**Product**
A floor-standing frame with active vibration isolation, for a wafer metrology tool. The tool must not feel the fab floor, and must stop rocking soon after its stage moves.

**Volume**
- 40 a year

**The tool it carries**
- Up to 1600 kg; one corner may take 25% more than its quarter
- Bears on four ledge points, 970 x 724 mm apart, each with four M8 screws on a 50 mm square
- Body between the ledges: 700 mm wide, reaching 212.7 mm below them
- Travels on the frame, held by two M12 bolts 636 mm apart, 140 mm in front of centre

**Performance**
- At 10 Hz, no more than a quarter of the floor's motion reaches the tool
- Stage reaction along either horizontal axis: 180 N continuous, 600 N in short peaks
- Settled 0.25 s after a stage move
- Free travel of at least ±2.5 mm vertically and ±1.5 mm sideways, then firm stops
- The tool lands safely if a supply fails

**Size and mass**
- Ready to move: 1700 wide, 1300 deep, ledge no higher than 1000 mm
- 1100 kg at most, without the tool

**Site**
- Clean room, 18 to 25 °C, surfaces wiped with alcohol
- No fans or air exhaust beside the tool
- Clean dry air at 690 kPa; 230 V, 1 kW at most
- Floor uneven by up to 20 mm
- Earthquake restraint: 8 kN to the floor at each corner

**Electronics**
- The frame houses its own electronics, serviced from the front
- Six further units of 19 inch space (EIA-310) for the customer, including a 20 kg chassis that pulls out 300 mm
- The tool's emergency stop must remove power from anything that pushes the tool

# The design

**What each corner has to carry**

A quarter of 1600 kg is 3.9 kN, and the heaviest corner takes 4.9 kN. Steel springs soft enough for 1.6 Hz would sag by g/(2πf)², nearly 100 mm, and the tool would lean whenever its stage moved. Air springs carry the weight at constant height, so each corner gets one, with a servo valve.

The piston is 95 mm in a 107 mm bore, 101 mm effective, or 8012 mm². It lifts 5.5 kN at 690 kPa. A 90 mm effective diameter would lift only 4.4 kN and fail at the heavy corner.

**Soft in two directions within one housing**

The tool's body hangs beside the isolators, so they must be tall anyway: 254 mm puts the body 41 mm above the top. I use that height for sideways softness. Rubber pads under the tool would be simpler, but pads that carry 4.9 kN are stiff in shear. Instead, a rod from the load plate stands at the bottom of a deep well in the piston, 142 mm below the diaphragm's fold. The piston tips like a gimbal, and the load swings as a pendulum: √(9.81/0.142)/2π = 1.3 Hz, before the rubber's own stiffness.

Vertically, a divider splits the housing into about 0.29 L under the piston and 1.09 L below, joined by a 0.8 mm jet. At 400 kg a corner, 1.4 x 0.59 MPa x 8012²/V gives 38 N/mm with both volumes and 183 N/mm with the upper one alone, or 1.6 to 3.4 Hz. The well also dips into a cup of oil for damping.

The rod's 15.875 mm ball rolls in a cup of 12.7 mm radius. Both are 100Cr6, hardened where they touch. Contact pressure is about 3000 MPa at 4.9 kN; on a flat seat it would be near 5900 MPa, which dents bearing steel.

**Stopping the rocking in a quarter of a second**

One swing at 1.6 Hz lasts 0.6 s, so damping alone cannot settle the tool in 0.25 s, and valves are too slow. Each corner gets two linear motors, one lifting and one pushing sideways: x at the front left and rear right, y at the other two corners. Coils move between magnets without contact or bearings. I estimate 55 N/A, so 2 A gives 110 N and 7 A gives 385 N. Two motors share each horizontal axis: 220 N continuous, 770 N peak, before any twist or tilt is countered. With both x motors in front, their push would itself twist the tool; the y motors would have to counter that, and a supply rail's 8.5 A would run out at about 360 N. From diagonal corners these twists cancel.

Seven geophones measure the tool's velocity and three probes its height. The amplifiers are linear, which keeps switching noise away from the geophones. The price is heat: eight channels at 2 A from 43 V take 688 W, of which the coils use 163 W and the heat sink about 525 W. Four fans blow through its fins, in the rack below the top.

**Stops before anything touches**

Upward, a key on the piston meets the divider after 3.2 mm. Downward, the load plate lands on an aluminium clamp ring after 3.2 mm, so the rubber carries none of the tool's weight when air fails. Four pins in that ring stand in 10.4 mm holes in the plate and stop sway at 2.2 mm. Lips on the coil hangers reach under the housing's flange, so the tool cannot lift off.

The coils have 3.8 mm each side. Full sway takes 2.2 mm, and the fullest roll takes 1.4 mm more at the coil's foot.

**A stiff path to the floor**

The motors push against the frame, so it must neither flex much nor ring. Bolted aluminium profile would avoid welding, but has a third of steel's modulus, and joints that slip. I weld the stand from steel tube; the legs are 152.4 mm square with 6.35 mm walls. The isolators' axes fall over the leg caps, 26 and 19 mm past the legs' inner faces, so the load has only a short way to the legs.

A single 50 mm steel plate would do as a top, but it rings. Two steel plates, 25.4 and 19.05 mm, with 4 mm of nitrile between them turn that bending into heat. A stainless pan covers them and wipes clean. The top weighs about 610 kg.

**Floor, earthquake and transit**

Each foot has four M12 jacking screws and four anchor holes. Fixed outriggers for the earthquake load would catch in doorways, so a turnbuckle hangs at each leg and swings out to a floor anchor. At 8 kN its lug sees about 25 MPa in bending at the root.

In transit the tool rests on the landed load plates and on two red chocks, bolted down, with a screw clamp against each side.

**Two rack bays between the legs**

The lower and upper rails leave 319 mm, enough for seven units. Amplifier, valve box and controller fill three units of the left bay. The right bay is the customer's, with bought slides. The amplifier's relays break both lines of the motor supply, and their coils hang on a loop through the tool's emergency stop. They alone would leave the air valves live, so a small relay on the controller board, its coil on the same loop, breaks the valves' 24 V. Valves exhaust inside their box, away from the tool.

**Making 40 a year**

Nothing here justifies casting patterns or press tools. Tubes are sawn; plates, trays and chassis are laser cut and bent; isolator parts are turned and milled. The welded stand is stress relieved, then its four caps are faced to one plane in one set-up. The one moulded part is the diaphragm, nitrile on polyester fabric, because its fold and sealing beads cannot be cut from sheet.

I buy magnets, turnbuckles, slides, geophones, probes, valves, transformer, power supply, fans, connectors and fasteners.

**Order of assembly**

1. Weld, machine and coat the stand; fit trays, transformer and rack parts.
2. Bond the top and screw it down from below; hang the ties.
3. Weld and leak test each housing, and pour the oil. Pass the piston's key through the divider's slot, turn it 67.5° and clamp the diaphragm.
4. Add magnets, load plate, coils and sensors; bolt the four isolators to the top.
5. Rack the electronics, thread the harness up through the top, float a dummy load and tune.

**Check against the brief**

- Tool load: met; 5.5 kN against 4.9 kN at the heavy corner.
- Tool's fixings and body: met; the M8 squares of 50 mm stand 970 x 724 mm apart, the chocks' M12 threads 636 mm; the body clears the open clamps by about 11 mm each side.
- Floor isolation: to be tested; I expect about an eighth at 10 Hz with the stiffer air spring.
- Stage reaction, continuous: to be tested; I expect 220 N.
- Stage reaction, peak: to be tested. Tilt apart, 600 N along either axis takes 300/55 = 5.5 A from each supply rail, which gives 8.5 A; both axes are to be tested with the tilt this causes.
- Settling in 0.25 s: to be tested.
- Free travel: met for a level tool, against 2.5 and 1.5 mm; 3.2 mm down, 2.8 mm up with the pistons tipped by full sway, 2.2 mm sideways. Full roll on top of that leaves about 2.7 mm down and 2.5 mm up, which has to be worked out with the tolerances.
- Landing: met when the air supply fails; the air under the piston leaves only through the 0.8 mm jet, and each clamp ring takes 4.9 kN at about 1 MPa; that the valves vent without power is to be tested.
- Size: met; about 1540 of 1700 wide over the hanging ties, 1162 of 1300 deep, ledge at 889, or 914 fully jacked up, of 1000.
- Mass: not yet shown; about 1000 kg by estimate against 1100 kg, so the first frame is to be weighed.
- Clean room: met for air; fans and valve exhaust sit in the rack. Outer metal surfaces are coated, plated, stainless or aluminium, except the phosphated load plates, the plain steel motor yokes and stop pins and some blackened screws; whether these stay free of rust when wiped with alcohol is to be tested.
- Room at 18 to 25 °C: to be tested at 25 °C, where I expect 67 °C at the heat sink's trip.
- Power: about 900 W by estimate, to be tested.
- Levelling: met, 25 mm against 20.
- Restraint: met for 8 kN along a tie; turnbuckles and anchor eyes are rated 10 kN. The ties slant, so 8 kN straight up would pull 8/cos 35.5° = 9.8 kN; 8 kN sideways would pull 8/sin 35.5° = 13.8 kN, too much for them, so anchors through the feet would have to take it. The buyer must say which way the 8 kN acts, and the eyes' maker what they hold at that slant. The floor anchors are the site's.
- Own electronics: housed in the frame. Service from the front is met only in part: the units come out forwards, but are unplugged at the rear. Their cables and hoses need enough slack to come out with them and be unplugged in front; its length, and where it is tied, have to be worked out. The model below doesn't have this slack, and must have it before it is released.
- Customer's rack space: met; seven units for six, slides for 25 kg against 20, with 350 mm travel against 300. In the slides' own unit, the bearers' screws take the outer panel threads.
- Emergency stop: to be tested; relays on the loop take away the power of both the motors and the air valves. That the valves then vent and the tool lands is for the landing test to show. After each stop the tool must be floated again.

Weak spots, the first of them still open:

- Full sway and full roll together leave only 0.2 mm beside a coil. The parts' tolerances must be added up before release; if they take more, the load plates' holes for the stop pins must shrink, as the brief needs only 1.5 mm of sway.
- Each supply rail gives 8.5 A, so only one motor per rail can reach its peak at a time.
- With all motors at 110 N, the heat sink should reach 67 °C at the trip, which opens at 80 °C, and 81 °C at its outlet end.
- I expect the load plates to ring from about 190 Hz, which limits the control loop.
- Changing a diaphragm means removing the coils and load plate.

design.py (build123d, millimetres) builds the pieces and their assembly, and ends with product, the parts list, where each made piece names the folder of its shop programs. Its other words: bodies: what moves as one, the first standing still; joins: how the copies of a body hold; joints: a tree, each at 0 in the pose drawn; stops: copies that meet at the end of a range; loops: pins that close a linkage; order: each copy with the way it comes from, and how far; show: about six seconds of the product at work; slings: cloth or cord fast to two bodies; carries: the load of its use; yearly: how many are made in a year; spec: the ratings, loads, sizes and flows of such a product; drives: what moves each axis; tools: tool points with their payload; harnesses: wires and cables with their ends, holds and runs, cut to length; fills: oil, gas, sand, potting or vacuum in a vessel, not drawn. Part 1 of 6:

FILE: design.py
"""Active vibration isolation base: a welded stand with two rack bays, a laminated top, and four
gimbal-piston air isolators, each with a vertical and a horizontal linear motor."""

from math import asin, ceil, cos, degrees, pi, radians, sin, sqrt, tan

from build123d import *


# ---------------------------------------------------------------- sizes: top
TOP_L, TOP_W, TOP_T, TOP_Z = 1422.4, 1162, 50.8, 635
SKIN_T, UPPER_PLATE_T, DAMPING_T, LOWER_PLATE_T = 2.28, 25.4, 4, 19.05  # layers
CORE_L, CORE_W, TOP_THREAD = TOP_L - 10, TOP_W - 10, 16
UPPER_PLATE_Z = TOP_Z - SKIN_T
DAMPING_Z = UPPER_PLATE_Z - UPPER_PLATE_T
LOWER_PLATE_Z = DAMPING_Z - DAMPING_T
CAP_Z = LOWER_PLATE_Z - LOWER_PLATE_T
CABLE_PORT, CABLE_PORT_D = (-495, 90), 70
TOP_STUD, TOP_STUD_H = (615, -404), 14  # for the payload's earth strap
BOND_STUD = (CABLE_PORT[0] - 75, CABLE_PORT[1])
GRIP_W, GRIP_FOOT, GRIP_H, GRIP_T, GRIP_SCREW, GRIP_PITCH, GRIP_STUD = 76, 56, 56, 3.04, 42, 48, (-28, -44)  # the cable bracket
CLIP_D, CLIP_W, CLIP_T, CLIP_LINER, CLIP_SCREW, CLIP_END, CLIP_DROP = 30, 15, 1, 1.8, 24, 31.5, 28
CLIP_AXIS = CLIP_D / 2 + CLIP_LINER + CLIP_T

# ---------------------------------------------------------------- sizes: stand
LEG, LEG_WALL, LEG_X, LEG_Y = 152.4, 6.35, 587.4, 457.2
FOOT, FOOT_T, FOOT_R, FOOT_BOLT, ANCHOR_HOLE = 228.6, 12.7, 6, 97, 13.5
LEG_H = CAP_Z - 2 * FOOT_T
SKIRT_Z, SKIRT_PITCH = 107, 76.2
RAIL_W, RAIL_WALL, VENT, LEG_VENT = 127, 4.76, 8, 25  # walls and vents
LOWER_H, LOWER_Z, UPPER_H, UPPER_Z = 63.5, 168.3, 76.2, 487.3  # the bays lie between the two heights
LONG_RAIL, SIDE_RAIL = 2 * LEG_X - LEG, 2 * LEG_Y - LEG
WELD, STITCH_L, STITCH_PITCH, FLARE_CROWN = 6, 25, 94, 1
RAIL_X, RAIL_Y = LEG_X + (LEG - RAIL_W) / 2, LEG_Y + (LEG - RAIL_W) / 2
CROSS_W, CROSS_WALL, CROSS_X, CROSS_L = 50.8, 3.175, 190.5, 2 * RAIL_Y - RAIL_W
POST_W, POST_D, POST_H, POST_PITCH = 25.4, 38.1, UPPER_Z - LOWER_Z, 133.35
RAIL_SCREWS, STRIP_RISE = (-POST_PITCH, 0, POST_PITCH), 8  # above the middle of the bay
STRIP_SCREWS = [z + STRIP_RISE for z in RAIL_SCREWS]
REAR_STUD, SIDE_STUD, FRAME_STUD_H = (380, 440), (-RAIL_X, 0), 24  # earth studs
TRAY_T, TRAY_LIP, TRAY_FRONT, REAR_TRAY_L = 1.9, 38, -320, 182
SIDE_TRAY_W, SIDE_TRAY_L, MID_TRAY_W, MID_TRAY_L = 308, 360, 322, 545
REAR_TRAY_Y = TRAY_FRONT + MID_TRAY_L - REAR_TRAY_L / 2
SIDE_BAY = RAIL_X - RAIL_W / 2 - CROSS_X - CROSS_W / 2
MID_BAY, SIDE_TRAY_X = 2 * CROSS_X - CROSS_W, CROSS_X + (CROSS_W + SIDE_BAY) / 2
CLEAT_W, CLEAT_H, CLEAT_T, CLEAT_L = 63.5, 38.1, 4.76, 60
CLEAT_HOLE, CLEAT_PITCH, CLEAT_IN = 49, 35, 50

# ---------------------------------------------------------------- sizes: rack bays, EIA-310 19 inch
U, RACK_UNITS, RACK_PITCH, RACK_OPENING, RACK_HOLE = 44.45, 7, 465.1, 450, 15.875
RACK_T, RACK_Y, RACK_Z, BAY_X = 4.76, 524, (LOWER_Z + UPPER_Z) / 2, 250.85
RACK_H, RACK_RETURN, RACK_FIX = RACK_UNITS * U, 42, 29
RAIL_RELIEF, STRIP_RELIEF = (12, 6), (POST_W + 2, 3)  # width and depth at both ends, for the welds of the stand
RACK_HOLES = [(u - (RACK_UNITS - 1) / 2) * U + k * RACK_HOLE for u in range(RACK_UNITS) for k in (-1, 0, 1)]
AMPLIFIER_Z, VALVE_BOX_Z, CONTROLLER_Z = (RACK_Z + k * U for k in (3, 2, 1))
BEARER_T, BEARER_H, BEARER_FLANGE, BEARER_X = 2.28, 50.8, 14.4, 223.2
BEARER_SHORT, END_L, END_SCREWS, END_TRAVEL = 16, 82, (30, 64), 5  # from the rear rail; the end bracket slides so far each way
SLIDE_L, SLIDE_H, SLIDE_T, SLIDE_TRAVEL, SLIDE_HOLES = 500, 35, 9.5, 350, (37, 261, 453)  # 427.4 between the runners
CHANNEL_T, SLIDE_WALL = 7.5, 1.2

# ---------------------------------------------------------------- sizes: seismic ties
TIE_Z, TIE_OUT, TIE_LEAN, TIE_RANGE = 363, 50.8, 5.5, 124
TIE_SWING, TIE_LET_OUT = 30, 24  # degrees and turns that bring the anchor eye to the floor
TIE_PLATE_W, TIE_PLATE_H, TIE_PLATE_T, TIE_BOLTS = 120, 140, 9.53, (88, 108)
DOUBLER_W, DOUBLER_T, PLUG_WELD = 118, 6.35, 20  # inside the leg
LUG_T, LUG_TOP, LUG_NOSE, LUG_SLOPE, LUG_HOLE = 12.7, 37, 16, 0.4, 10.5
JAW_EYE, JAW_NECK, JAW_WIDE, JAW_GAP, JAW_THROAT, JAW_CROWN, JAW_L = 32, 16, 34, 13.4, 27, 45, 148
BUCKLE_L, BUCKLE_BOSS, BUCKLE_TURN, TIE_L, TIE_TURNS = 184, 22, 60, 306, 36
EYE_R, EYE_T, EYE_FOOT, JAW_PIN = 18, 12.5, 36, 10

# ---------------------------------------------------------------- sizes: isolators, heights above the top
MODULE_X, MODULE_Y, MODULE_H = 485, 362, 254
BASE, BASE_T, BASE_R, BASE_BOLT, BASE_HOLE = 165.1, 9.53, 8, 71, 9.6
BODY, BODY_CHAMFER, FLANGE_D, FLANGE_T, FLANGE_Z = 127, 27, 152.4, 8, 223
PILOT_D, LAND_Z = 140, FLANGE_Z - 2  # the seal land lies in a recess, which centres the clamp ring
CHAMFER_R = (BODY - BODY_CHAMFER) / sqrt(2)
PORT_Z = (81, 201)  # lower and upper chamber
LOWER_BORE, BORE, PISTON_D = 101.6, 107, 95  # 101 effective: the rated load floats on 5.5 of the 6.9 bar
LIFT, SWAY = 3.2, 2.2  # each way, to the hard stops
DIVIDER_Z, DIVIDER_T, DIVIDER_HOLE, ORIFICE_R = 180, 7.94, 43, 44
JET_D, JET_BORE, JET_FLATS, JET_HEAD, JET_SHANK = 0.8, 2, 7.938, 3, 7.5
CUP_D, CUP_NECK, CUP_WALL, CUP_FLOOR, CUP_STEP, CUP_H = 72, 50, 3, 5, 25, 123
WELL_D, WELL_NECK, WELL_BORE, WELL_L, WELL_FLOOR, WELL_PILOT = 30, 36, 22, 152, 5, 6
WELL_FLANGE_D, WELL_FLANGE_T, WELL_RIM, WELL_BOSS = PISTON_D - 2, 13, 4, 62
KEY_L, KEY_W, KEY_T, KEY_HUB, KEY_THREAD, KEY_PITCH = 56, 12, 12.7, 41, 33, 1.5
KEY_Z, SEAT_Z = DIVIDER_Z - LIFT, LAND_Z - WELL_L + WELL_FLOOR
KEY_TURN = 67.5  # from the slot to its place: with the key left under the slot, the diaphragm's lugs turn the clamp ring off its screws
HEAD_H, HEAD_FLOOR, HEAD_RECESS, HEAD_CIRCLE = 15, 6, 80, 48
DIAPHRAGM_T, FABRIC_T, FOLD_H = 1.25, 0.25, 9
BEAD_H, BEAD_W, BEAD_CIRCLES = 2, 2.5, (60, 116)  # along both edges of the diaphragm
GROOVE_W, GROOVE_DEPTH, EDGE_PLAY = 4.2, 1.25, 0.25  # a bead's 3.25 is squeezed to 2.5, by 23%, and the rubber fills 81% of its room
DIAPHRAGM_HOLE, DIAPHRAGM_D = BEAD_CIRCLES[0] - BEAD_W, BEAD_CIRCLES[1] + BEAD_W
HUB_D, LIP_D = DIAPHRAGM_HOLE - 2 * EDGE_PLAY, DIAPHRAGM_D + 2 * EDGE_PLAY  # the piston head's hub and the clamp ring's lip centre the diaphragm
WELL_GROOVE, LAND_GROOVE = HUB_D + GROOVE_W, LIP_D - GROOVE_W
NOTCH_D = 4.8  # in hub and lip, for the diaphragm's two lugs
SEAT_D, SEAT_H, SEAT_R, SEAT_BALL, ROD_D, ROD_THREAD = WELL_BORE - 0.15, 10, 12.7, 14, 15.875, 14
ROD_FLATS, ROD_FLAT_L, ROD_COLLAR = 13, 12, 5  # for a spanner
BALL_Z, GIMBAL_Z = SEAT_Z + SEAT_BALL, LAND_Z + FOLD_H
LOAD_T, LOAD_ARC, PAYLOAD_PITCH = 9, 130, 50  # payload holes
LOAD_Z = MODULE_H - LOAD_T
ROD_L = LOAD_Z - BALL_Z
RING_D, RING_CIRCLE, RING_SINK, RING_Z = PILOT_D - 0.1, 128, 6.5, LAND_Z + DIAPHRAGM_T
RING_H = LOAD_Z - LIFT - RING_Z
RING_SCREWS, HEAD_SCREWS, STOP_PINS = (RING_CIRCLE, 8, 22.5), (HEAD_CIRCLE, 8, 0), (RING_CIRCLE, 4, 45)  # circle, count, first angle
STOP_PIN, STOP_L, STOP_OUT = 6, 24, LOAD_T - 0.5  # the pins stand in the clamp ring, and reach into holes of the load plate
STOP_HOLE, STOP_SEAT = STOP_PIN + 2 * SWAY, STOP_PIN - 0.02
STRIP_Z, STRIP_PITCH, STRIP_W, STRIP_H = 172, 8, 20, 22
STRIP_FOOT, STRIP_WIRE, STRIP_SEAT, MODULE_TIE_Z = 9, 13, 17, 80

# ---------------------------------------------------------------- sizes: linear motors, heights from the coil's middle
MOTOR_Z, MOTOR_W, YOKE_T, YOKE_GAP = 135, 88.9, 12.7, 45.5
YOKE_BOTTOM, YOKE_TOP, YOKE_CHAMFER, SPACER_H, YOKE_SCREW, M6_SINK = -71, 47, 1.5, 19.05, 22, 6.5
DOWEL_TIGHT, DOWEL_SLIP, DOWEL_CLEAR = 5.98, 6.03, 6.2
SPACER_V = YOKE_BOTTOM + SPACER_H / 2
MOUNT_U, MOUNT_V, MOUNT_EDGE = 31.75, (-90, 56), 9
ARROW_V, ARROW_L, ARROW_SHAFT, ARROW_HEAD, ARROW_LINE, ARROW_DEPTH = 9, 64, 10, (12, 20), 1.6, 0.3
MAGNET_L, MAGNET_W, MAGNET_T, CROSS_MAGNET_W = 88, 36, 12, 16  # the cross magnet leads flux from pole to pole, and keeps the yoke at 1.7 T
MAGNET_PITCH = MAGNET_W + CROSS_MAGNET_W + 0.2
AIR_GAP = SWAY + 1.6  # the fullest roll between the lift stops takes 1.4 more at the foot of the coil
CARRIER_W, CARRIER_TOP, CARRIER_T = 93, 68, YOKE_GAP - 2 * (MAGNET_T + AIR_GAP)
CARRIER_AT, CARRIER_FLOOR = YOKE_T + MAGNET_T + AIR_GAP, 1
LEAD_V, LEAD_GROOVE, LEAD_DEPTH, LEAD_GATE = 48, 6, 5.5, 44
LEAD_D, SLEEVE_WALL, SLEEVE_L, SLEEVE_OUT = 1.67, 0.75, 16, 4.5  # the clamp squeezes sleeve and leads from 3.17 to 2.5, by 21%
KEEPER_W, KEEPER_L, KEEPER_T, KEEPER_V, KEEPER_SEAT, KEEPER_SINK = 9.4, 18, 1.21, 41, 10, 3  # the lead clamp
KEEPER_U, LEAD_AT = (CARRIER_W - KEEPER_SEAT) / 2, CARRIER_AT + CARRIER_T - (KEEPER_SINK + LEAD_DEPTH) / 2
COIL, COIL_EYE, COIL_R, COIL_T, COIL_PLAY = 89, 14, 4, 12.7, 0.3
COIL_TURNS, COIL_WIRE, COIL_AMPS = 864, (1.55, 0.315), 2  # flat wire: 5.1 ohm, 55 N/A
HANGER_T, HANGER_BOTTOM, HANGER_TOP, HANGER_SCREW, CARRIER_SCREW_V = 19.05, 51, LOAD_Z - MOTOR_Z, 30.5, 59
HANGER_FACE, CARRIER_SINK = YOKE_T + YOKE_GAP / 2, 7.5
LOAD_EDGE = BODY / 2 + HANGER_FACE
HANGER_R = LOAD_EDGE - HANGER_T / 2
HOOK_T, HOOK_TOP, HOOK_GAP = 7, FLANGE_Z - FLANGE_T - LIFT - 0.5 - MOTOR_Z, SWAY + 0.8  # the lip under the flange of the housing

# ---------------------------------------------------------------- sizes: sensors
GEOPHONE_D, GEOPHONE_L, GEOPHONE_BORE, GEOPHONE_BOOT = 25.4, 33, 25.6, 10
BLOCK_T, BLOCK_L, BLOCK_H, BLOCK_Z, BLOCK_SCREW, BLOCK_CHAMFER = 41.275, 88.9, 44.45, 226, 12, 1
UPRIGHT_AT, UPRIGHT_OUT = 22, 7  # the vertical geophone
GEOPHONE_SCREWS = [(-30, 0), (UPRIGHT_AT, -9)]
CROSS_SENSOR, HOLDER_T, HOLDER_W, HOLDER_H, HOLDER_SCREW = (91, 77, 225), 12.7, 42, 35, 16.8
PROBE_R, PROBE_S, PROBE_Z, PROBE_L, PROBE_GAP = BODY / 2 + YOKE_T / 2, 76.5, 211, 65, 3.7
SHELF_T, SHELF_W, SHELF_Z, SHELF_SCREWS = 3.04, 26, 181, (149, 163)
TARGET_T, TARGET_D, TARGET_TOP, TARGET_SCREWS = 3.04, 45, LOAD_Z - 1, (229, 238)
TARGET_Z = PROBE_Z + PROBE_GAP
PLUG_OUT, PLUG_TIE, PLUG_PITCH, PLUG_D = 112, 66, 12, 11  # the geophones' M8 plug pairs lie on the top, under the side motor

# ---------------------------------------------------------------- sizes: shipping restraints
LOCK_X, LOCK_Y, LOCK_W = 378, -140, 76.2
CHOCK_L, CHOCK_H, CHOCK_T, CHOCK_BOLT, CHOCK_THREAD = 84, 38.1, 9.5, -60, 26
LOCK_L, LOCK_H, LOCK_T, LOCK_R, LOCK_ROWS, LOCK_PITCH = 100, 124, 6.35, 8, (24, 86), 40
LOCK_HOLES = [(x, s * LOCK_PITCH / 2) for x in LOCK_ROWS for s in (-1, 1)]  # the pair between the gussets
GUSSET_L, GUSSET_H, GUSSET_T, GUSSET_IN = 78, 102, 4.76, 3
CLAMP_Z, CLAMP_L, CLAMP_TURNS = 70, 40, 14
POINT_D, POINT_L, POINT_HEAD, POINT_NECK = 8, 7.5, 3.5, 7.2  # thrust point, DIN 6332
CLAMP_OUT = LOCK_T + 1.5 * CLAMP_TURNS

# ---------------------------------------------------------------- sizes: rack units, from the middle of the panel's back
PANEL_L, PANEL_H, PANEL_T, STUD_HOLE, LAMP_HOLE = 482.6, 43.6, 3.04, 3, 4.4
CASE_W, CASE_H, CASE_T, CASE_FLOOR, LID_LIP, LID_SCREW_Z = 427, 40.5, 1.21, -21.5, 13, 13
AMPLIFIER_D, BOX_D = 381, 229
LID_SCREW_FRONT, LID_SCREW_REAR = {AMPLIFIER_D: 110, BOX_D: 80}, 45
AIR_SLOT, BOX_VENT, BOX_VENT_H, BOX_VENT_PITCH, BOX_VENTS = 3.5, (117.5, -4), 18, 6.5, 5
BAR_W, BAR_H, BAR_T, BAR_Y, BAR_Z = 64, 32, 2.28, AMPLIFIER_D - RACK_Y, AMPLIFIER_Z + CASE_FLOOR  # the lacing bar
BAR_SCREW, BAR_SLOT, BAR_SLOT_Y, BAR_PITCH, BAR_SLOTS, BAR_LIP, BAR_LIP_ANGLE = 18, (14, 4), 11, 15, 26, 11, 30
CRADLE_H, CRADLE_Y, CRADLE_Z = 75, 190 - RACK_Y, CONTROLLER_Z + CASE_FLOOR
GUIDE_X, GUIDE_D, GUIDE_L, GUIDE_THREAD, GUIDE_TIP, GUIDE_NOSE = 204, 6, 15, 6, 2.5, 5  # the pilot pins on the valve box's rear wall
REST_W, REST_L, REST_H, REST_SLOT, REST_SCREWS, REST_Y = 30, 50, 32, (10, 6.4), (20, 40), BOX_D + 3 - RACK_Y  # their brackets
PANEL_STUDS = [(x, z) for x in (-204, 204) for z in (-11, 11)]
AMPLIFIER_LAMPS, VALVE_LAMPS, CONTROLLER_LAMPS = [(73, -5)], [(142, -2), (167, -2)], [(-62, 11), (186, 10), (186, -5)]
BAFFLE_SCREWS, BAFFLE_STANDOFF, BAFFLE_H = [(x, 14) for x in (-162, 0, 162)], 14, 39.6
SINK_L, SINK_Y, SINK_BASE, FIN_T, FIN_L, FIN_PITCH, FINS = 348, 104, 12, 1, 76, 2.55, 16
SINK_H, SINK_SCREWS = (FINS - 1) * FIN_PITCH + FIN_T, [(x, SINK_Y - SINK_BASE / 2) for x in (-153, -48, 48, 153)]
FAN, FAN_T, FAN_Y, FAN_PITCH, FAN_BORE, FAN_HUB, FAN_HOLE = 40, 28, (34, 74.5), 32, 38.5, 21, 3.5
GRILLE_SLOTS, GRILLE_W, GRILLE_PITCH = (25, 32, 32, 32, 25), 6, 7.4
COLLAR_H, COLLAR_T, COLLAR_END, COLLAR_WINDOW, COLLAR_CORNER = 38, 4.76, 22, (38, 33), 8.8
COLLAR_X = CASE_W / 2 - CASE_T
FAN_X = COLLAR_X - COLLAR_T - FAN_T  # the fans' inner faces
GAUGE, ROCKER, KEYPAD, DISPLAY = (-45, -2), (-185, 0), (48, 1), (119.5, -3)
MONITOR_JACKS = [(-78, -6), (-24, -6), (0, -6)]
ROCKER_HOLE, KEYPAD_SLOT, INLET_HOLE = (22, 28.7), (18, 4), (27.5, 32)
INLET_BODY, INLET_TABS, INLET_RISE, INLET_FUSE = 24, 32, 5, -10.2
INLET_PINS = [(-7, INLET_RISE - 2), (7, INLET_RISE - 2), (0, INLET_RISE + 2)]  # IEC 60320 C14: live, neutral, earth
OUTLET_X, OUTLET_HOLE, OUTLET_BODY, OUTLET_TABS = -146, (24.8, 32.5), 17, 25
OUTLET_PINS = [(-2, -7), (-2, 7), (2, 0)]  # IEC 60320 sheet F, upright: live, neutral, earth
COUPLER_FLANGE, COUPLER_DEPTH = 3, 17
DISPLAY_L, DISPLAY_H, DISPLAY_PITCH = 77, 16, 92
DISPLAY_STUDS = [(DISPLAY[0] + s * DISPLAY_PITCH / 2, DISPLAY[1]) for s in (-1, 1)]
MOTOR_SOCKETS, SUPPLY_X, AMPLIFIER_EARTH, INLET_X, INTERLOCK_X = (-180, -150, -120, -90), 0, (-62, 8), -180, 55  # rear faces
AIR_OUTLETS, AIR_INLET = (-180, -150, -120, -90), -60
SENSOR_SOCKETS, LINK_OUT, LINK_IN, DRIVE_LINK, STAGE_SOCKET = (-110, -74, -38), 4, 75, 122, 178
MANIFOLD_L, MANIFOLD_D, MANIFOLD_H, MANIFOLD_X, MANIFOLD_SCREWS = 160, 31.75, 25.4, -120, (-165, -75)
GALLERY_D, GALLERY_L, GALLERY_Y, GALLERY_Z, VALVE_PORT, VALVE_SCREW = 4.2, 145, -19, 5.5, 3, 8.5
BOARD_T, BOARD_Z = 1.6, CASE_FLOOR + 6
BOARD_TOP = BOARD_Z + BOARD_T
AMPLIFIER_BOARD = (0, 242, 412, 274, (-201, -48, 48, 201), (117, 252, 350))  # x, y, length, width, columns and rows of its screws
VALVE_BOARD = (115, 152, 150, 150, (46, 184), (83, 200))
CONTROLLER_BOARD = (35, 145.5, 330, 163, (-124, -42, 84, 194), (70, 200))
STAGE_X, STAGE_H = [s * (16.5 + 21 * k) for s in (-1, 1) for k in range(8)[::s]], 21.8  # TO-247 cases on the heat sink
STAGE_T, STAGE_ROW, STAGE_LEADS, STAGE_PAD = 5, 2.7, (-5.45, 0, 5.45), 1
TRIP_TAB, TRIP_ROW, TRIP_PITCH = 1.3, 3.15, 5.08  # TO-220
STAGE_HOLE, TRIP_HOLE, SOLDER_PLAY = 1.9, 1.5, 0.04  # plated holes, in which the leads float until they are soldered
CHASSIS_STUDS, PANEL_EARTH, EARTH_HOLE, LUG_GAP = [(-203, 208), (-150, 42), (-163, 194)], (-150, 0), 4, 0.8
SUPPLY, SUPPLY_PITCH, SUPPLY_HEADER, SUPPLY_MOUTH = (-170, 115), (44.5, 95.3), 46, 11
SUPPLY_HOLES = [(SUPPLY[0] + a * SUPPLY_PITCH[0] / 2, SUPPLY[1] + b * SUPPLY_PITCH[1] / 2) for a in (-1, 1) for b in (-1, 1)]
D_SUB = {9: (16.3, 25, 20.5), 15: (24.7, 33.3, 28.8), 25: (38.4, 47, 42.5)}  # IEC 60807-3: female shell, pitch of the screws, cut-out for rear mounting
D_SUB_SHELL, D_SUB_CUT, D_SUB_PLAY, D_SUB_WALL = 7.9, 11.4, 0.25, 0.45  # heights of that shell and the cut-out; the male shell goes round the female
D_SUB_H, SOCKET_H = 6.2, 10
D_SUB_FLANGE, D_SUB_ROW = 12.5, 12.64  # the first row of pins, behind the wall
D_SUB_Z = BOARD_TOP + D_SUB_FLANGE / 2
M23_H, M23_CIRCLE, INTERLOCK_SOCKET_H = 22, 11, 9
ELBOW_H, ELBOW_REACH, FITTING_H, TIE_MOUNT_H = 14, 21, 19, 4.8
TRANSFORMER, TRANSFORMER_SIZE, TRANSFORMER_PITCH = (-440, 5), (190, 190, 105), (130, 130)  # round a 1200 VA toroid of 170 x 80
TRANSFORMER_INLET = (-40, 45)
REGULATOR_X, REGULATOR_Z, REGULATOR_HALF, REGULATOR_SCREW = -425, CONTROLLER_Z, 20, 13
PLATE_H, PLATE_EDGE = 48, 9

# ---------------------------------------------------------------- nets of the connectors, from pin 1
STRIP_MOTORS = [(1, 2), (4, 3), (5, 6), (8, 7)]  # along each module's terminal strip
MOTOR_PINS = [[f"M{m}{pole}" for m in pair for pole in "AB"] for pair in STRIP_MOTORS]
REVERSED_COILS = (4, 8)  # their leads are crossed, so that the motors of each axis draw from both rails alike
SECONDARY_PINS = ["AC1", "GND", "PE", None, None, "AC2"]  # M23 power: earth is the third, leading pin
DRIVE_PINS = [*(f"CMD{m}" for m in range(1, 9)), "LOOP", "ENABLE", "CHARGE", "POWERED", "GND", *["MID"] * 8, None, None, None, "GND"]
LINK_PINS = ["+24V_LINK", "GND", *(f"AIR{k}" for k in range(1, 5)), "GND", "FLOAT", *[None] * 7]
INTERLOCK_PINS = ["+24V_STOP", "LOOP"]
VALVE_PINS = [net for k in range(1, 5) for net in ("+24V_LINK", f"VALVE{k}")]
SENSOR_PINS = {k: [*(f"VEL{k}{n}{pole}" if n < 3 or k == 2 else None for n in (1, 2, 3) for pole in "AB"), "+24V_PROBE", "GND", f"HEIGHT{k}"] for k in (2, 3, 4)}
DISPLAY_PINS = ["GND", "+5V", "CONTRAST", "RS", "E", "DB4", "DB5", "DB6", "DB7", "BACKLIGHT"]
KEYPAD_PINS = ["GND", *(f"KEY{k}" for k in range(1, 6))]

# ---------------------------------------------------------------- standards and directions
PITCH = {3: 0.5, 4: 0.7, 5: 0.8, 6: 1, 8: 1.25, 10: 1.5, 12: 1.75, 16: 2}
CLEARANCE = {3: 3.4, 4: 4.5, 5: 5.5, 6: 6.6, 8: 9, 10: 11}  # ISO 273, medium
COUNTERBORE, FLAT_HEAD = {4: 8, 6: 11}, 2.24  # ISO 4762; ISO 10642, in diameters
CLINCH = {3: (4.2, 6.3, 1.5), 4: (5.4, 7.9, 2), 6: (8.7, 11, 4)}  # self-clinching nuts: hole, body, height
NUT_H, LOCK_WASHER_T = {4: 3.2, 6: 5.2}, {4: 0.9, 6: 1.6}  # ISO 4032; DIN 127
RELIEF = {5: (3.8, 1.6), KEY_THREAD: (WELL_D, 3)}  # diameter and width behind a male thread
G18, G18_PITCH, G18_CORE = 9.73, 0.907, 8.8  # G1/8, ISO 228
CORNERS = [(-1, -1), (1, -1), (1, 1), (-1, 1)]
CORNER_NAMES = ["front left", "front right", "rear right", "rear left"]
SENSED = CORNERS[1:]
SIDES = (-1, 1)
UP, DOWN, RIGHT, LEFT, REAR, FRONT = (0, 0, 1), (0, 0, -1), (1, 0, 0), (-1, 0, 0), (0, 1, 0), (0, -1, 0)
ABOVE, BELOW = (Align.CENTER, Align.CENTER, Align.MIN), (Align.CENTER, Align.CENTER, Align.MAX)


# ---------------------------------------------------------------- features
def spot(x, y, z, way=UP, across=None):
    """A place on a face that looks along way; holes and screws run the other way."""
    return Location(Plane((x, y, z), x_dir=across or (REAR if way[0] else RIGHT), z_dir=way))


def grid(l, w):
    return [(sx * l / 2, sy * w / 2) for sx, sy in CORNERS]


def circle(d, count, start=0, z=0):
    return [Rot(0, 0, start + 360 * k / count) * Pos(d / 2, 0, z) for k in range(count)]


def drill(places, d, depth):
    with Locations(*places):
        Cylinder(d / 2, depth, align=BELOW, mode=Mode.SUBTRACT)


def tap(places, d, depth):
    """A blind thread, its core drilled three pitches deeper."""
    drill(places, d, depth)
    drill(places, round(d - PITCH[d], 1), depth + 3 * PITCH[d])


def countersink(places, d, depth):
    """The seat and clearance hole of an ISO 10642 screw."""
    drill(places, CLEARANCE[d], depth)
    with Locations(*places):
        Cone(d / 2, FLAT_HEAD * d / 2, (FLAT_HEAD - 1) * d / 2, align=BELOW, mode=Mode.SUBTRACT)


def slab(x0, x1, y0, y1, z0, z1, mode=Mode.ADD):
    with Locations(((x0 + x1) / 2, (y0 + y1) / 2, (z0 + z1) / 2)):
        Box(abs(x1 - x0), abs(y1 - y0), abs(z1 - z0), mode=mode)


def disc(d, z0, z1, mode=Mode.ADD):
    with Locations((0, 0, (z0 + z1) / 2)):
        Cylinder(d / 2, abs(z1 - z0), mode=mode)


def rims(builder, *places):
    """The round edges about the z axis at places (diameter, height)."""
    rounds = builder.edges().filter_by(GeomType.CIRCLE)
    return [e for e in rounds for d, z in places if abs(2 * e.radius - d) < 0.001 and (e.arc_center - Vector(0, 0, z)).length < 0.001]


def outline(*corners):
    """A face through corners (x, y) or (x, y, radius)."""
    points = [c[:2] for c in corners]
    clockwise = sum(a[0] * b[1] - a[1] * b[0] for a, b in zip(points, points[1:] + points[:1])) < 0
    with BuildSketch() as face:
        Polygon(*(points[::-1] if clockwise else points), align=None)
        for x, y, radius in (c for c in corners if len(c) == 3):
            fillet(face.vertices().sort_by_distance((x, y, 0))[0], radius)
    return face.sketch


def hexagon(flats, z=0):
    with BuildSketch(Plane.XY.offset(z)) as face:
        RegularPolygon(flats / 2, 6, major_radius=False)
    return face.sketch


def bent_channel(w, h, t):
    """Sheet bent to a U at an inside radius of one thickness: its back on y = 0, its legs toward +y."""
    return outline((-w / 2, h), (-w / 2, 0, 2 * t), (w / 2, 0, 2 * t), (w / 2, h), (w / 2 - t, h), (w / 2 - t, t, t), (t - w / 2, t, t), (t - w / 2, h))


def bent_angle(a, b, t, r):
    """Sheet bent to an L: its heel at the origin, legs a along x and b along y."""
    return outline((0, b), (0, 0, r + t), (a, 0), (a, t), (t, t, r), (t, b))


def folded_pan(l, w, h, t):
    """A floor on z = 0 with four walls folded up; the corners are relieved and close to 0.2."""
    with BuildPart() as pan:
        extrude(Plane.XZ * bent_channel(l, h, t), w / 2 - 2.5 * t, both=True)
        extrude(Plane.YZ * bent_channel(w, h, t), l / 2 - 2.5 * t, both=True)
        for s in SIDES:
            slab(-l / 2, l / 2, s * (w / 2 - t), s * w / 2, 2.5 * t, h)
            slab(s * (l / 2 - t), s * l / 2, t + 0.2 - w / 2, w / 2 - t - 0.2, 2.5 * t, h)
    return pan.part


def tube_section(w, h, wall):
    with BuildSketch() as section:
        RectangleRounded(w, h, 2 * wall)
        RectangleRounded(w - 2 * wall, h - 2 * wall, wall, mode=Mode.SUBTRACT)
    return section.sketch


# ---------------------------------------------------------------- stand
def make_foot_plate():
    with BuildPart() as foot:
        with BuildSketch():
            RectangleRounded(FOOT, FOOT, FOOT_R)
            Circle(LEG_VENT / 2, mode=Mode.SUBTRACT)  # vents the leg
            with Locations(*grid(2 * FOOT_BOLT, 2 * FOOT_BOLT)):
                Circle(ANCHOR_HOLE / 2, mode=Mode.SUBTRACT)  # M12 floor anchors
        extrude(amount=FOOT_T)
        drill(circle(2 * FOOT_BOLT, 4, z=FOOT_T), 12, FOOT_T)
    return foot.part


def make_cap_plate():
    with BuildPart() as cap:
        with BuildSketch():
            RectangleRounded(FOOT, FOOT, FOOT_R)
        extrude(amount=FOOT_T)
        countersink([spot(x, y, 0, DOWN) for x, y in grid(2 * FOOT_BOLT, 2 * FOOT_BOLT)], 10, FOOT_T)
        drill([spot(0, 0, FOOT_T)], 16, FOOT_T)  # M16 for a lifting eye
    return cap.part


def make_leg():
    """Front right and rear left: the tie plate goes on +x, the rack rail on -x."""
    with BuildPart() as leg:
        extrude(tube_section(LEG, LEG, LEG_WALL), LEG_H)
        drill([spot(LEG / 2, y, TIE_Z + z - FOOT_T, RIGHT) for y, z in grid(*TIE_BOLTS)], 10, LEG_WALL)
        drill([spot(LEG / 2, 0, TIE_Z - FOOT_T, RIGHT)], PLUG_WELD, LEG_WALL)
        drill([spot(s * SKIRT_PITCH / 2, -LEG / 2, SKIRT_Z - FOOT_T, FRONT) for s in SIDES], 5, LEG_WALL)
        drill([spot(-LEG / 2, LEG_Y - RACK_Y + RACK_FIX, RACK_Z + z - FOOT_T, LEFT) for z in RAIL_SCREWS], 6, LEG_WALL)
    return leg.part


def make_foot_weld():
    """A short fillet along x, between a leg's face on y = 0 and its foot on z = 0."""
    with BuildPart() as bead:
        Cylinder(WELD, STITCH_L, rotation=(0, 90, 0))
        fillet(bead.edges().filter_by(GeomType.CIRCLE), WELD - 2)
        slab(-STITCH_L, STITCH_L, -WELD, 0, 0, WELD, Mode.INTERSECT)
    return bead.part


def rail_weld(height):
    """Fills the flare between a leg's round corner and a rail's end on x = 0; their outer faces lie on y = 0."""
    corner = 2 * LEG_WALL
    with BuildPart() as bead:
        with BuildSketch():
            with Locations((-WELD / 2, WELD - FLARE_CROWN)):
                Circle(WELD)
            Rectangle(corner, corner, align=(Align.MAX, Align.CENTER), mode=Mode.INTERSECT)
            with Locations((-corner, corner)):
                Circle(corner, mode=Mode.SUBTRACT)
        extrude(amount=height / 2 - 2 * RAIL_WALL, both=True)
    return bead.part


def make_opposite_leg():
    with BuildPart() as leg:
        mirror(make_leg(), Plane.YZ)
    return leg.part


def make_leg_doubler():
    """Plug welded behind the leg's wall and tapped with it, for the tie plate's bolts."""
    with BuildPart() as doubler:
        with BuildSketch():
            RectangleRounded(DOUBLER_W, TIE_PLATE_H, 3)
        extrude(amount=DOUBLER_T)
        drill([spot(x, y, DOUBLER_T) for x, y in grid(*TIE_BOLTS)], 10, DOUBLER_T)
    return doubler.part


def rail(length, w, h, wall):
    """A tube along x with its top on z = 0, vented underneath."""
    with BuildPart() as tube:
        extrude(Plane.YZ * Pos(0, -h / 2) * tube_section(w, h, wall), length / 2, both=True)
        drill([spot(0, 0, -h, DOWN)], VENT, wall)
    return tube.part


def make_lower_front_rail():
    return rail(LONG_RAIL, RAIL_W, LOWER_H, RAIL_WALL)


def make_lower_rear_rail():
    with BuildPart() as tube:
        add(make_lower_front_rail())
        drill([spot(REAR_STUD[0], REAR_STUD[1] - RAIL_Y, 0)], 6, RAIL_WALL)
    return tube.part


def make_lower_side_rail():
    with BuildPart() as tube:
        add(rail(SIDE_RAIL, RAIL_W, LOWER_H, RAIL_WALL))
        drill([spot(SIDE_STUD[1], 0, 0)], 6, RAIL_WALL)  # for an earth stud
    return tube.part


def make_upper_long_rail():
    return rail(LONG_RAIL, RAIL_W, UPPER_H, RAIL_WALL)


def make_upper_side_rail():
    return rail(SIDE_RAIL, RAIL_W, UPPER_H, RAIL_WALL)


def make_cross_member():
    return rail(CROSS_L, CROSS_W, LOWER_H, CROSS_WALL)


def make_centre_post():
    with BuildPart() as post:
        slab(-POST_W / 2, POST_W / 2, 0, POST_D, 0, POST_H)
        tap([spot(0, 0, RACK_Z - LOWER_Z + z, FRONT) for z in STRIP_SCREWS], 8, 16)
    return post.part


def make_tray_cleat():
    with BuildPart() as cleat:
        section = outline((0, 0), (CLEAT_W, 0), (CLEAT_W, -CLEAT_T), (CLEAT_T, -CLEAT_T), (CLEAT_T, -CLEAT_H), (0, -CLEAT_H))
        extrude(Plane.XZ * section, CLEAT_L / 2, both=True)
        drill([spot(CLEAT_HOLE, s * CLEAT_PITCH / 2, 0) for s in SIDES], 5, CLEAT_T)
    return cleat.part


def cleat_rows(l):
    """From a tray's middle: a short one lies on one cleat each side."""
    return (CLEAT_IN - l / 2, l / 2 - CLEAT_IN) if l > REAR_TRAY_L else (0,)


def tray(w, l, bay):
    """Its top on z = 0, with a lip folded down in front and behind."""
    with BuildPart() as sheet:
        extrude(Plane.YZ * Rot(0, 0, 180) * bent_channel(l, TRAY_LIP, TRAY_T), w / 2, both=True)
        drill([spot(x, row + y, 0) for row in cleat_rows(l) for x, y in grid(bay - 2 * CLEAT_HOLE, CLEAT_PITCH)], 6, TRAY_T)
    return sheet.part


def make_right_tray():
    return tray(SIDE_TRAY_W, SIDE_TRAY_L, SIDE_BAY)


def make_middle_tray():
    return tray(MID_TRAY_W, MID_TRAY_L, MID_BAY)


def transformer_holes(middle, row):
    """In a left tray with its middle at that y, under the transformer's front (-1) or rear (1) feet."""
    return [Pos(TRANSFORMER[0] + SIDE_TRAY_X + s * TRANSFORMER_PITCH[0] / 2, TRANSFORMER[1] - middle + row * TRANSFORMER_PITCH[1] / 2) for s in SIDES]


def make_rear_tray():
    with BuildPart() as sheet:
        add(tray(SIDE_TRAY_W, REAR_TRAY_L, SIDE_BAY))
        drill(transformer_holes(REAR_TRAY_Y, 1), CLEARANCE[5], TRAY_T)
    return sheet.part


def make_left_tray():
    with BuildPart() as sheet:
        add(make_right_tray())
        drill(transformer_holes(TRAY_FRONT + SIDE_TRAY_L / 2, -1), CLEARANCE[5], TRAY_T)
    return sheet.part


def make_rack_rail():
    """Its heel on the z axis: the face for panels on y = 0, the return against the leg on x = 0."""
    from_bay = LONG_RAIL / 2 - BAY_X
    with BuildPart() as angle:
        extrude(bent_angle(from_bay - RACK_OPENING / 2, RACK_RETURN, RACK_T, RACK_T), RACK_H / 2, both=True)
        for s in SIDES:
            slab(0, RAIL_RELIEF[0], 0, RACK_RETURN, s * (RACK_H / 2 - RAIL_RELIEF[1]), s * RACK_H / 2, Mode.SUBTRACT)
        drill([spot(from_bay - RACK_PITCH / 2, 0, z, FRONT) for z in RACK_HOLES], 5, RACK_T)
        drill([spot(0, RACK_FIX, z, LEFT) for z in RAIL_SCREWS], 7, RACK_T)
    return angle.part


def make_rack_strip():
    with BuildPart() as strip:
        Box(2 * BAY_X - RACK_OPENING, RACK_H, RACK_T, align=BELOW)
        for s in SIDES:
            slab(-STRIP_RELIEF[0] / 2, STRIP_RELIEF[0] / 2, s * (RACK_H / 2 - STRIP_RELIEF[1]), s * RACK_H / 2, -RACK_T, 0, Mode.SUBTRACT)
        drill([spot(s * (BAY_X - RACK_PITCH / 2), y, 0) for s in SIDES for y in RACK_HOLES], 5, RACK_T)
        drill([spot(0, y, 0) for y in STRIP_SCREWS], 9, RACK_T)
    return strip.part


SLIDE_NUTS = [spot(-BEARER_T, y - RACK_Y, 0, LEFT) for y in SLIDE_HOLES]
BAR_NUTS = [spot(-BEARER_T, y + s * BAR_SCREW, 0, LEFT) for y in (BAR_Y, CRADLE_Y) for s in SIDES]
REST_NUTS = [spot(-BEARER_T, REST_Y + y, 0, LEFT) for y in REST_SCREWS]
END_NUTS = [spot(-BEARER_T, RACK_Y - RACK_T - y, 0, LEFT) for y in END_SCREWS]
RIGHT_BAY_NUTS, LEFT_BAY_NUTS = SLIDE_NUTS + END_NUTS, BAR_NUTS + REST_NUTS + END_NUTS


def rack_holes(way):
    """In the tab that lies behind the front or the rear rack rail."""
    return [spot(BEARER_X - RACK_PITCH / 2, way[1] * (RACK_Y - RACK_T), k * RACK_HOLE, way) for k in (-1, 0, 1)]


def make_slide_bearer():
    """A channel with its web's face on x = 0; flanges and front end fold toward -x. It stops short of the rear rack rail."""
    half = RACK_Y - RACK_T
    with BuildPart() as bearer:
        add(spot(0, 0, 0, LEFT) * folded_pan(2 * half, BEARER_H, BEARER_FLANGE, BEARER_T))
        split(bisect_by=Plane.XZ.offset(BEARER_SHORT - half))
        drill(rack_holes(FRONT), CLEARANCE[5], BEARER_T)
        drill(SLIDE_NUTS + LEFT_BAY_NUTS, CLINCH[4][0], BEARER_T)
    return bearer.part


def make_bearer_bracket():
    """A bearer's rear end, on the face of its web. The slots take up the welded stand's +-2 between the rack rails."""
    half = RACK_Y - RACK_T
    with BuildPart() as bracket:
        extrude(Pos(BEARER_T, half) * Rot(0, 0, 180) * bent_angle(BEARER_FLANGE + BEARER_T, END_L, BEARER_T, BEARER_T), BEARER_H / 2, both=True)
        drill(rack_holes(REAR), CLEARANCE[5], BEARER_T)
        with BuildSketch(Plane.YZ), Locations(*[(half - y, 0) for y in END_SCREWS]):
            SlotCenterToCenter(2 * END_TRAVEL, CLEARANCE[4])
        extrude(amount=BEARER_T, mode=Mode.SUBTRACT)
    return bracket.part


def make_pin_bracket():
    """Its heel on the z axis, one leg on a bearer's web. The slot in the other carries a pilot pin of the valve box."""
    with BuildPart() as bracket:
        extrude(bent_angle(REST_W, REST_L, BEARER_T, BEARER_T), REST_H / 2, both=True)
        drill([spot(0, y, 0, LEFT) for y in REST_SCREWS], 5, BEARER_T)
        with BuildSketch(Plane.XZ), Locations((BEARER_X - GUIDE_X, 0)):
            SlotOverall(*REST_SLOT)
        extrude(amount=-BEARER_T, mode=Mode.SUBTRACT)
    return bracket.part


def lead_in():
    """The lip along the front of a bar whose top is on z = 0. It lifts a unit that sags on its way in."""
    bend = Axis((0, -BAR_W / 2, -2 * BAR_T), RIGHT)
    with BuildPart() as lip:
        with BuildSketch(Plane.XZ.offset(BAR_W / 2)):
            Rectangle(2 * BEARER_X - 5 * BAR_T, BAR_T, align=(Align.CENTER, Align.MAX))
        revolve(axis=bend, revolution_arc=BAR_LIP_ANGLE)
        extrude(lip.faces().sort_by(Axis.Y)[0], BAR_LIP)
    return lip.part


def make_lacing_bar():
    """Its top on z = 0. The amplifier's rear rests on the front half; hoses and sensor cables are tied under the other."""
    with BuildPart() as bar:
        extrude(Plane.XZ * Rot(0, 0, 180) * bent_channel(2 * BEARER_X, BAR_H, BAR_T), BAR_W / 2, both=True)
        add(lead_in())
        with BuildSketch():
            with Locations((0, BAR_SLOT_Y)), GridLocations(BAR_PITCH, 1, BAR_SLOTS, 1):
                SlotOverall(*BAR_SLOT, rotation=90)
        extrude(amount=-BAR_T, mode=Mode.SUBTRACT)
        drill([spot(sx * BEARER_X, sy * BAR_SCREW, VALVE_BOX_Z - BAR_Z, (sx, 0, 0)) for sx, sy in CORNERS], 5, BAR_T)
    return bar.part


def make_rack_cradle():
    """Its floor's top on z = 0. The controller's rear rests on it, so that the panel studs take no bending."""
    with BuildPart() as cradle:
        extrude(Plane.XZ * Pos(0, -BAR_T) * bent_channel(2 * BEARER_X, CRADLE_H + BAR_T, BAR_T), BAR_W / 2, both=True)
        add(lead_in())
        drill([spot(sx * BEARER_X, sy * BAR_SCREW, VALVE_BOX_Z - CRADLE_Z, (sx, 0, 0)) for sx, sy in CORNERS], 5, BAR_T)
    return cradle.part


def make_tie_plate():
    with BuildPart() as plate:
        with BuildSketch():
            RectangleRounded(TIE_PLATE_W, TIE_PLATE_H, 8)
            with Locations(*grid(*TIE_BOLTS)):
                Circle(5.5, mode=Mode.SUBTRACT)
        extrude(amount=TIE_PLATE_T)
    return plate.part


def make_tie_lug():
    """The pin at the origin, +x away from the leg. The hanging jaw's throat rests on the sloping edge."""
    root, lean = TIE_PLATE_T - TIE_OUT, radians(TIE_LEAN)
    rest_x = JAW_THROAT * sin(lean) - JAW_NECK / 2 * cos(lean)
    rest_y = -JAW_THROAT * cos(lean) - JAW_NECK / 2 * sin(lean)
    with BuildPart() as lug:
        extrude(outline((root, LUG_TOP), (root, rest_y + LUG_SLOPE * (root - rest_x)),
                        (LUG_NOSE, rest_y + LUG_SLOPE * (LUG_NOSE - rest_x), 12), (LUG_NOSE, LUG_TOP, 18)), LUG_T / 2, both=True)
        drill([spot(0, 0, LUG_T / 2)], LUG_HOLE, LUG_T)
    return lug.part


def make_regulator_plate():
    """The regulator's middle at the origin."""
    to_rail = -BAY_X - RACK_PITCH / 2 - REGULATOR_X
    with BuildPart() as plate:
        slab(to_rail - PLATE_EDGE, REGULATOR_HALF, -PLATE_H / 2, PLATE_H / 2, -RACK_T, 0)
        fillet(plate.edges().filter_by(Axis.Z), 3)
        drill([spot(to_rail, s * RACK_HOLE, 0) for s in SIDES], 5.5, RACK_T)
        drill([spot(0, s * REGULATOR_SCREW, 0) for s in SIDES], CLEARANCE[4], RACK_T)
    return plate.part


# ---------------------------------------------------------------- laminated top, each layer with its upper face on z = 0
MODULE_AXES = grid(2 * MODULE_X, 2 * MODULE_Y)
MODULE_BOLTS = [(x + u, y + v) for x, y in MODULE_AXES for u, v in grid(2 * BASE_BOLT, 2 * BASE_BOLT)]
LOCK_BOLTS = [(s * (LOCK_X + x), LOCK_Y + y) for s in SIDES for x, y in LOCK_HOLES]
CAP_BOLTS = [(x + u, y + v) for x, y in grid(2 * LEG_X, 2 * LEG_Y) for u, v in grid(2 * FOOT_BOLT, 2 * FOOT_BOLT)]
GRIP_BOLTS = [(CABLE_PORT[0] + s * GRIP_PITCH / 2, CABLE_PORT[1] + CLIP_AXIS + GRIP_SCREW) for s in SIDES]


def make_top_pan():
    """Its corners, which the maker welds and dresses, are left as folded."""
    with BuildPart() as pan:
        add(folded_pan(TOP_L, TOP_W, TOP_T, SKIN_T), rotation=(180, 0, 0))
        drill([spot(x, y, 0) for x, y in MODULE_BOLTS + LOCK_BOLTS], 10, SKIN_T)
        drill([spot(x, y, 0) for x, y in MODULE_AXES], 18, SKIN_T)
        drill([spot(*TOP_STUD, 0), spot(*BOND_STUD, 0)], 7, SKIN_T)
        drill([spot(*CABLE_PORT, 0)], CABLE_PORT_D, SKIN_T)
    return pan.part


def core_layer(t):
    with BuildPart() as layer:
        with BuildSketch():
            RectangleRounded(CORE_L, CORE_W, 6)
            with Locations(CABLE_PORT):
                Circle(CABLE_PORT_D / 2 + 1, mode=Mode.SUBTRACT)
        extrude(amount=-t)
    return layer.part


def make_upper_plate():
    with BuildPart() as plate:
        add(core_layer(UPPER_PLATE_T))
        tap([spot(x, y, 0) for x, y in MODULE_BOLTS + LOCK_BOLTS], 8, TOP_THREAD)
        tap([spot(*TOP_STUD, 0), spot(*BOND_STUD, 0)], 6, TOP_THREAD)
        drill([spot(x, y, 0) for x, y in MODULE_AXES], 16, UPPER_PLATE_T)  # M16 for lifting eyes
    return plate.part


def make_damping_layer():
    return core_layer(DAMPING_T)


def make_lower_plate():
    with BuildPart() as plate:
        add(core_layer(LOWER_PLATE_T))
        drill([spot(x, y, 0) for x, y in CAP_BOLTS], 10, LOWER_PLATE_T)
        drill([spot(x, y, 0) for x, y in GRIP_BOLTS], 8, LOWER_PLATE_T)
    return plate.part


def make_cable_bush():
    """Lines the cable port."""
    r = CABLE_PORT_D / 2 - 0.1
    with BuildPart() as bush:
        revolve(Plane.XZ * outline((r - 3, 1 - TOP_T, 1.5), (r, 1 - TOP_T), (r, 0), (r + 3, 0), (r + 3, 3, 1), (r - 3, 3, 2.5)), Axis.Z)
    return bush.part


def make_cable_bracket():
    """Its foot under the top on z = 0; the leg hangs on y = 0 and takes the harness's clip."""
    with BuildPart() as bracket:
        extrude(Plane((0, 0, 0), x_dir=REAR, z_dir=LEFT) * bent_angle(GRIP_FOOT, GRIP_H, GRIP_T, GRIP_T), GRIP_W / 2, both=True)
        drill([spot(s * GRIP_PITCH / 2, GRIP_SCREW, 0) for s in SIDES], CLEARANCE[8], GRIP_T)
        drill([spot(CLIP_SCREW, 0, -CLIP_DROP, FRONT)], CLINCH[6][0], GRIP_T)
        drill(in_front([GRIP_STUD]), EARTH_HOLE, GRIP_T)
    return bracket.part

# ---------------------------------------------------------------- shipping restraints: +x away from the payload
def make_shipping_chock():
    with BuildPart() as chock:
        extrude(Plane.XZ * outline((-CHOCK_L, 0), (LOCK_L, 0), (LOCK_L, CHOCK_T), (0, CHOCK_T), (0, CHOCK_H), (-CHOCK_L, CHOCK_H)), LOCK_W / 2, both=True)
        drill([spot(x, y, CHOCK_T) for x, y in LOCK_HOLES], CLEARANCE[8], CHOCK_T)
        tap([spot(CHOCK_BOLT, 0, CHOCK_H)], 12, CHOCK_THREAD)  # M12 for the payload's transit bolt, which holds it fore and aft
    return chock.part


def make_shipping_angle():
    with BuildPart() as angle:
        extrude(Plane.XZ * bent_angle(LOCK_L, LOCK_H, LOCK_T, LOCK_R), LOCK_W / 2, both=True)
        drill([spot(x, y, LOCK_T) for x, y in LOCK_HOLES], CLEARANCE[8], LOCK_T)
        drill([spot(0, 0, CLAMP_Z, LEFT)], 10, LOCK_T)
    return angle.part


def make_shipping_gusset():
    with BuildPart() as gusset:
        extrude(outline((LOCK_R + 1, 0), (GUSSET_L, 0), (GUSSET_L, 3), (3, GUSSET_H), (0, GUSSET_H), (0, LOCK_R + 1)), GUSSET_T / 2, both=True)
    return gusset.part


# ---------------------------------------------------------------- isolator: its motors sit on +x and -y
def on_side(angle, r, z):
    """A place on an upright face, z outward and y up."""
    return Rot(0, 0, angle) * spot(r, 0, z, RIGHT)


INNER_LUG, OUTER_LUG = circle(DIAPHRAGM_HOLE, 1, 22.5) + circle(DIAPHRAGM_D, 1)  # between the screws


def bead_groove(d, z):
    """The room for a bead of the diaphragm, in a face at that height."""
    return Pos(0, 0, z - GROOVE_DEPTH) * sleeve(d - GROOVE_W, d + GROOVE_W, GROOVE_DEPTH)


def make_base_plate():
    with BuildPart() as base:
        with BuildSketch():
            RectangleRounded(BASE, BASE, BASE_R)
            with Locations(*grid(2 * BASE_BOLT, 2 * BASE_BOLT)):
                Circle(BASE_HOLE / 2, mode=Mode.SUBTRACT)
        extrude(amount=BASE_T)
    return base.part


def make_housing():
    """Heavy tube with eight flats; the round end is the seal land."""
    top, land = FLANGE_Z - BASE_T, LAND_Z - BASE_T
    with BuildPart() as housing:
        with BuildSketch() as section:
            Rectangle(BODY, BODY)
            chamfer(section.vertices(), BODY_CHAMFER)
        extrude(amount=top - FLANGE_T)
        disc(FLANGE_D, top - FLANGE_T, top)
        disc(LOWER_BORE, 0, top, Mode.SUBTRACT)
        disc(BORE, DIVIDER_Z - BASE_T, top, Mode.SUBTRACT)
        disc(PILOT_D, land, top, Mode.SUBTRACT)
        fillet(rims(housing, (PILOT_D, land)), 0.5)
        chamfer(rims(housing, (BORE, land), (FLANGE_D, top)), 0.5)
        chamfer(rims(housing, (PILOT_D, top)), 0.3)
        add(bead_groove(LAND_GROOVE, land), mode=Mode.SUBTRACT)
        tap(circle(*RING_SCREWS, land), 4, 8)
        tap([on_side(a, BODY / 2, MOTOR_Z - BASE_T) * Pos(s * MOUNT_U, v) for a in (0, -90) for s in SIDES for v in MOUNT_V], 6, 12)
        tap([on_side(-45, CHAMFER_R, STRIP_Z - BASE_T) * Pos(s * STRIP_PITCH, 0) for s in SIDES], 3, 10)
        ports = [on_side(a, CHAMFER_R, z - BASE_T) for a in (45, 225) for z in PORT_Z]
        drill(ports, G18, 10)
        drill(ports, G18_CORE, 25)
    return housing.part


def make_divider():
    """Parts the two air chambers. The key passes its slot and is turned under it."""
    with BuildPart() as divider:
        with BuildSketch():
            Circle(BORE / 2 - 0.25)
            Circle(DIVIDER_HOLE / 2, mode=Mode.SUBTRACT)
            RectangleRounded(KEY_L + 2, KEY_W + 2, 1, rotation=KEY_TURN, mode=Mode.SUBTRACT)
        extrude(amount=DIVIDER_T)
        drill([spot(ORIFICE_R, 0, DIVIDER_T)], 5, DIVIDER_T)
    return divider.part


def make_orifice():
    """An M5 jet between the air chambers."""
    neck, relief = RELIEF[5]
    with BuildPart() as jet:
        extrude(hexagon(JET_FLATS), JET_HEAD)
        disc(neck, -relief, 0)
        disc(5, -JET_SHANK, -relief)
        chamfer(rims(jet, (5, -JET_SHANK)), 0.6)
        disc(JET_BORE, -JET_SHANK, 0, Mode.SUBTRACT)
        Cone(JET_BORE / 2, 0, 0.3 * JET_BORE, align=ABOVE, mode=Mode.SUBTRACT)
        disc(JET_D, 0, JET_HEAD, Mode.SUBTRACT)
    return jet.part


def make_oil_cup():
    """Hangs from the divider."""
    r, neck, floor, ledge = CUP_D / 2, CUP_NECK / 2, CUP_FLOOR - CUP_H, CUP_WALL - CUP_STEP
    with BuildPart() as cup:
        revolve(Plane.XZ * outline((r - CUP_WALL, 0), (r, 0), (r, -CUP_STEP, 1), (neck, -CUP_STEP, 1.5), (neck, -CUP_H, 2), (0, -CUP_H), (0, floor),
                                   (neck - CUP_WALL, floor), (neck - CUP_WALL, ledge, 1), (r - CUP_WALL, ledge, 0.5)), Axis.Z)
    return cup.part
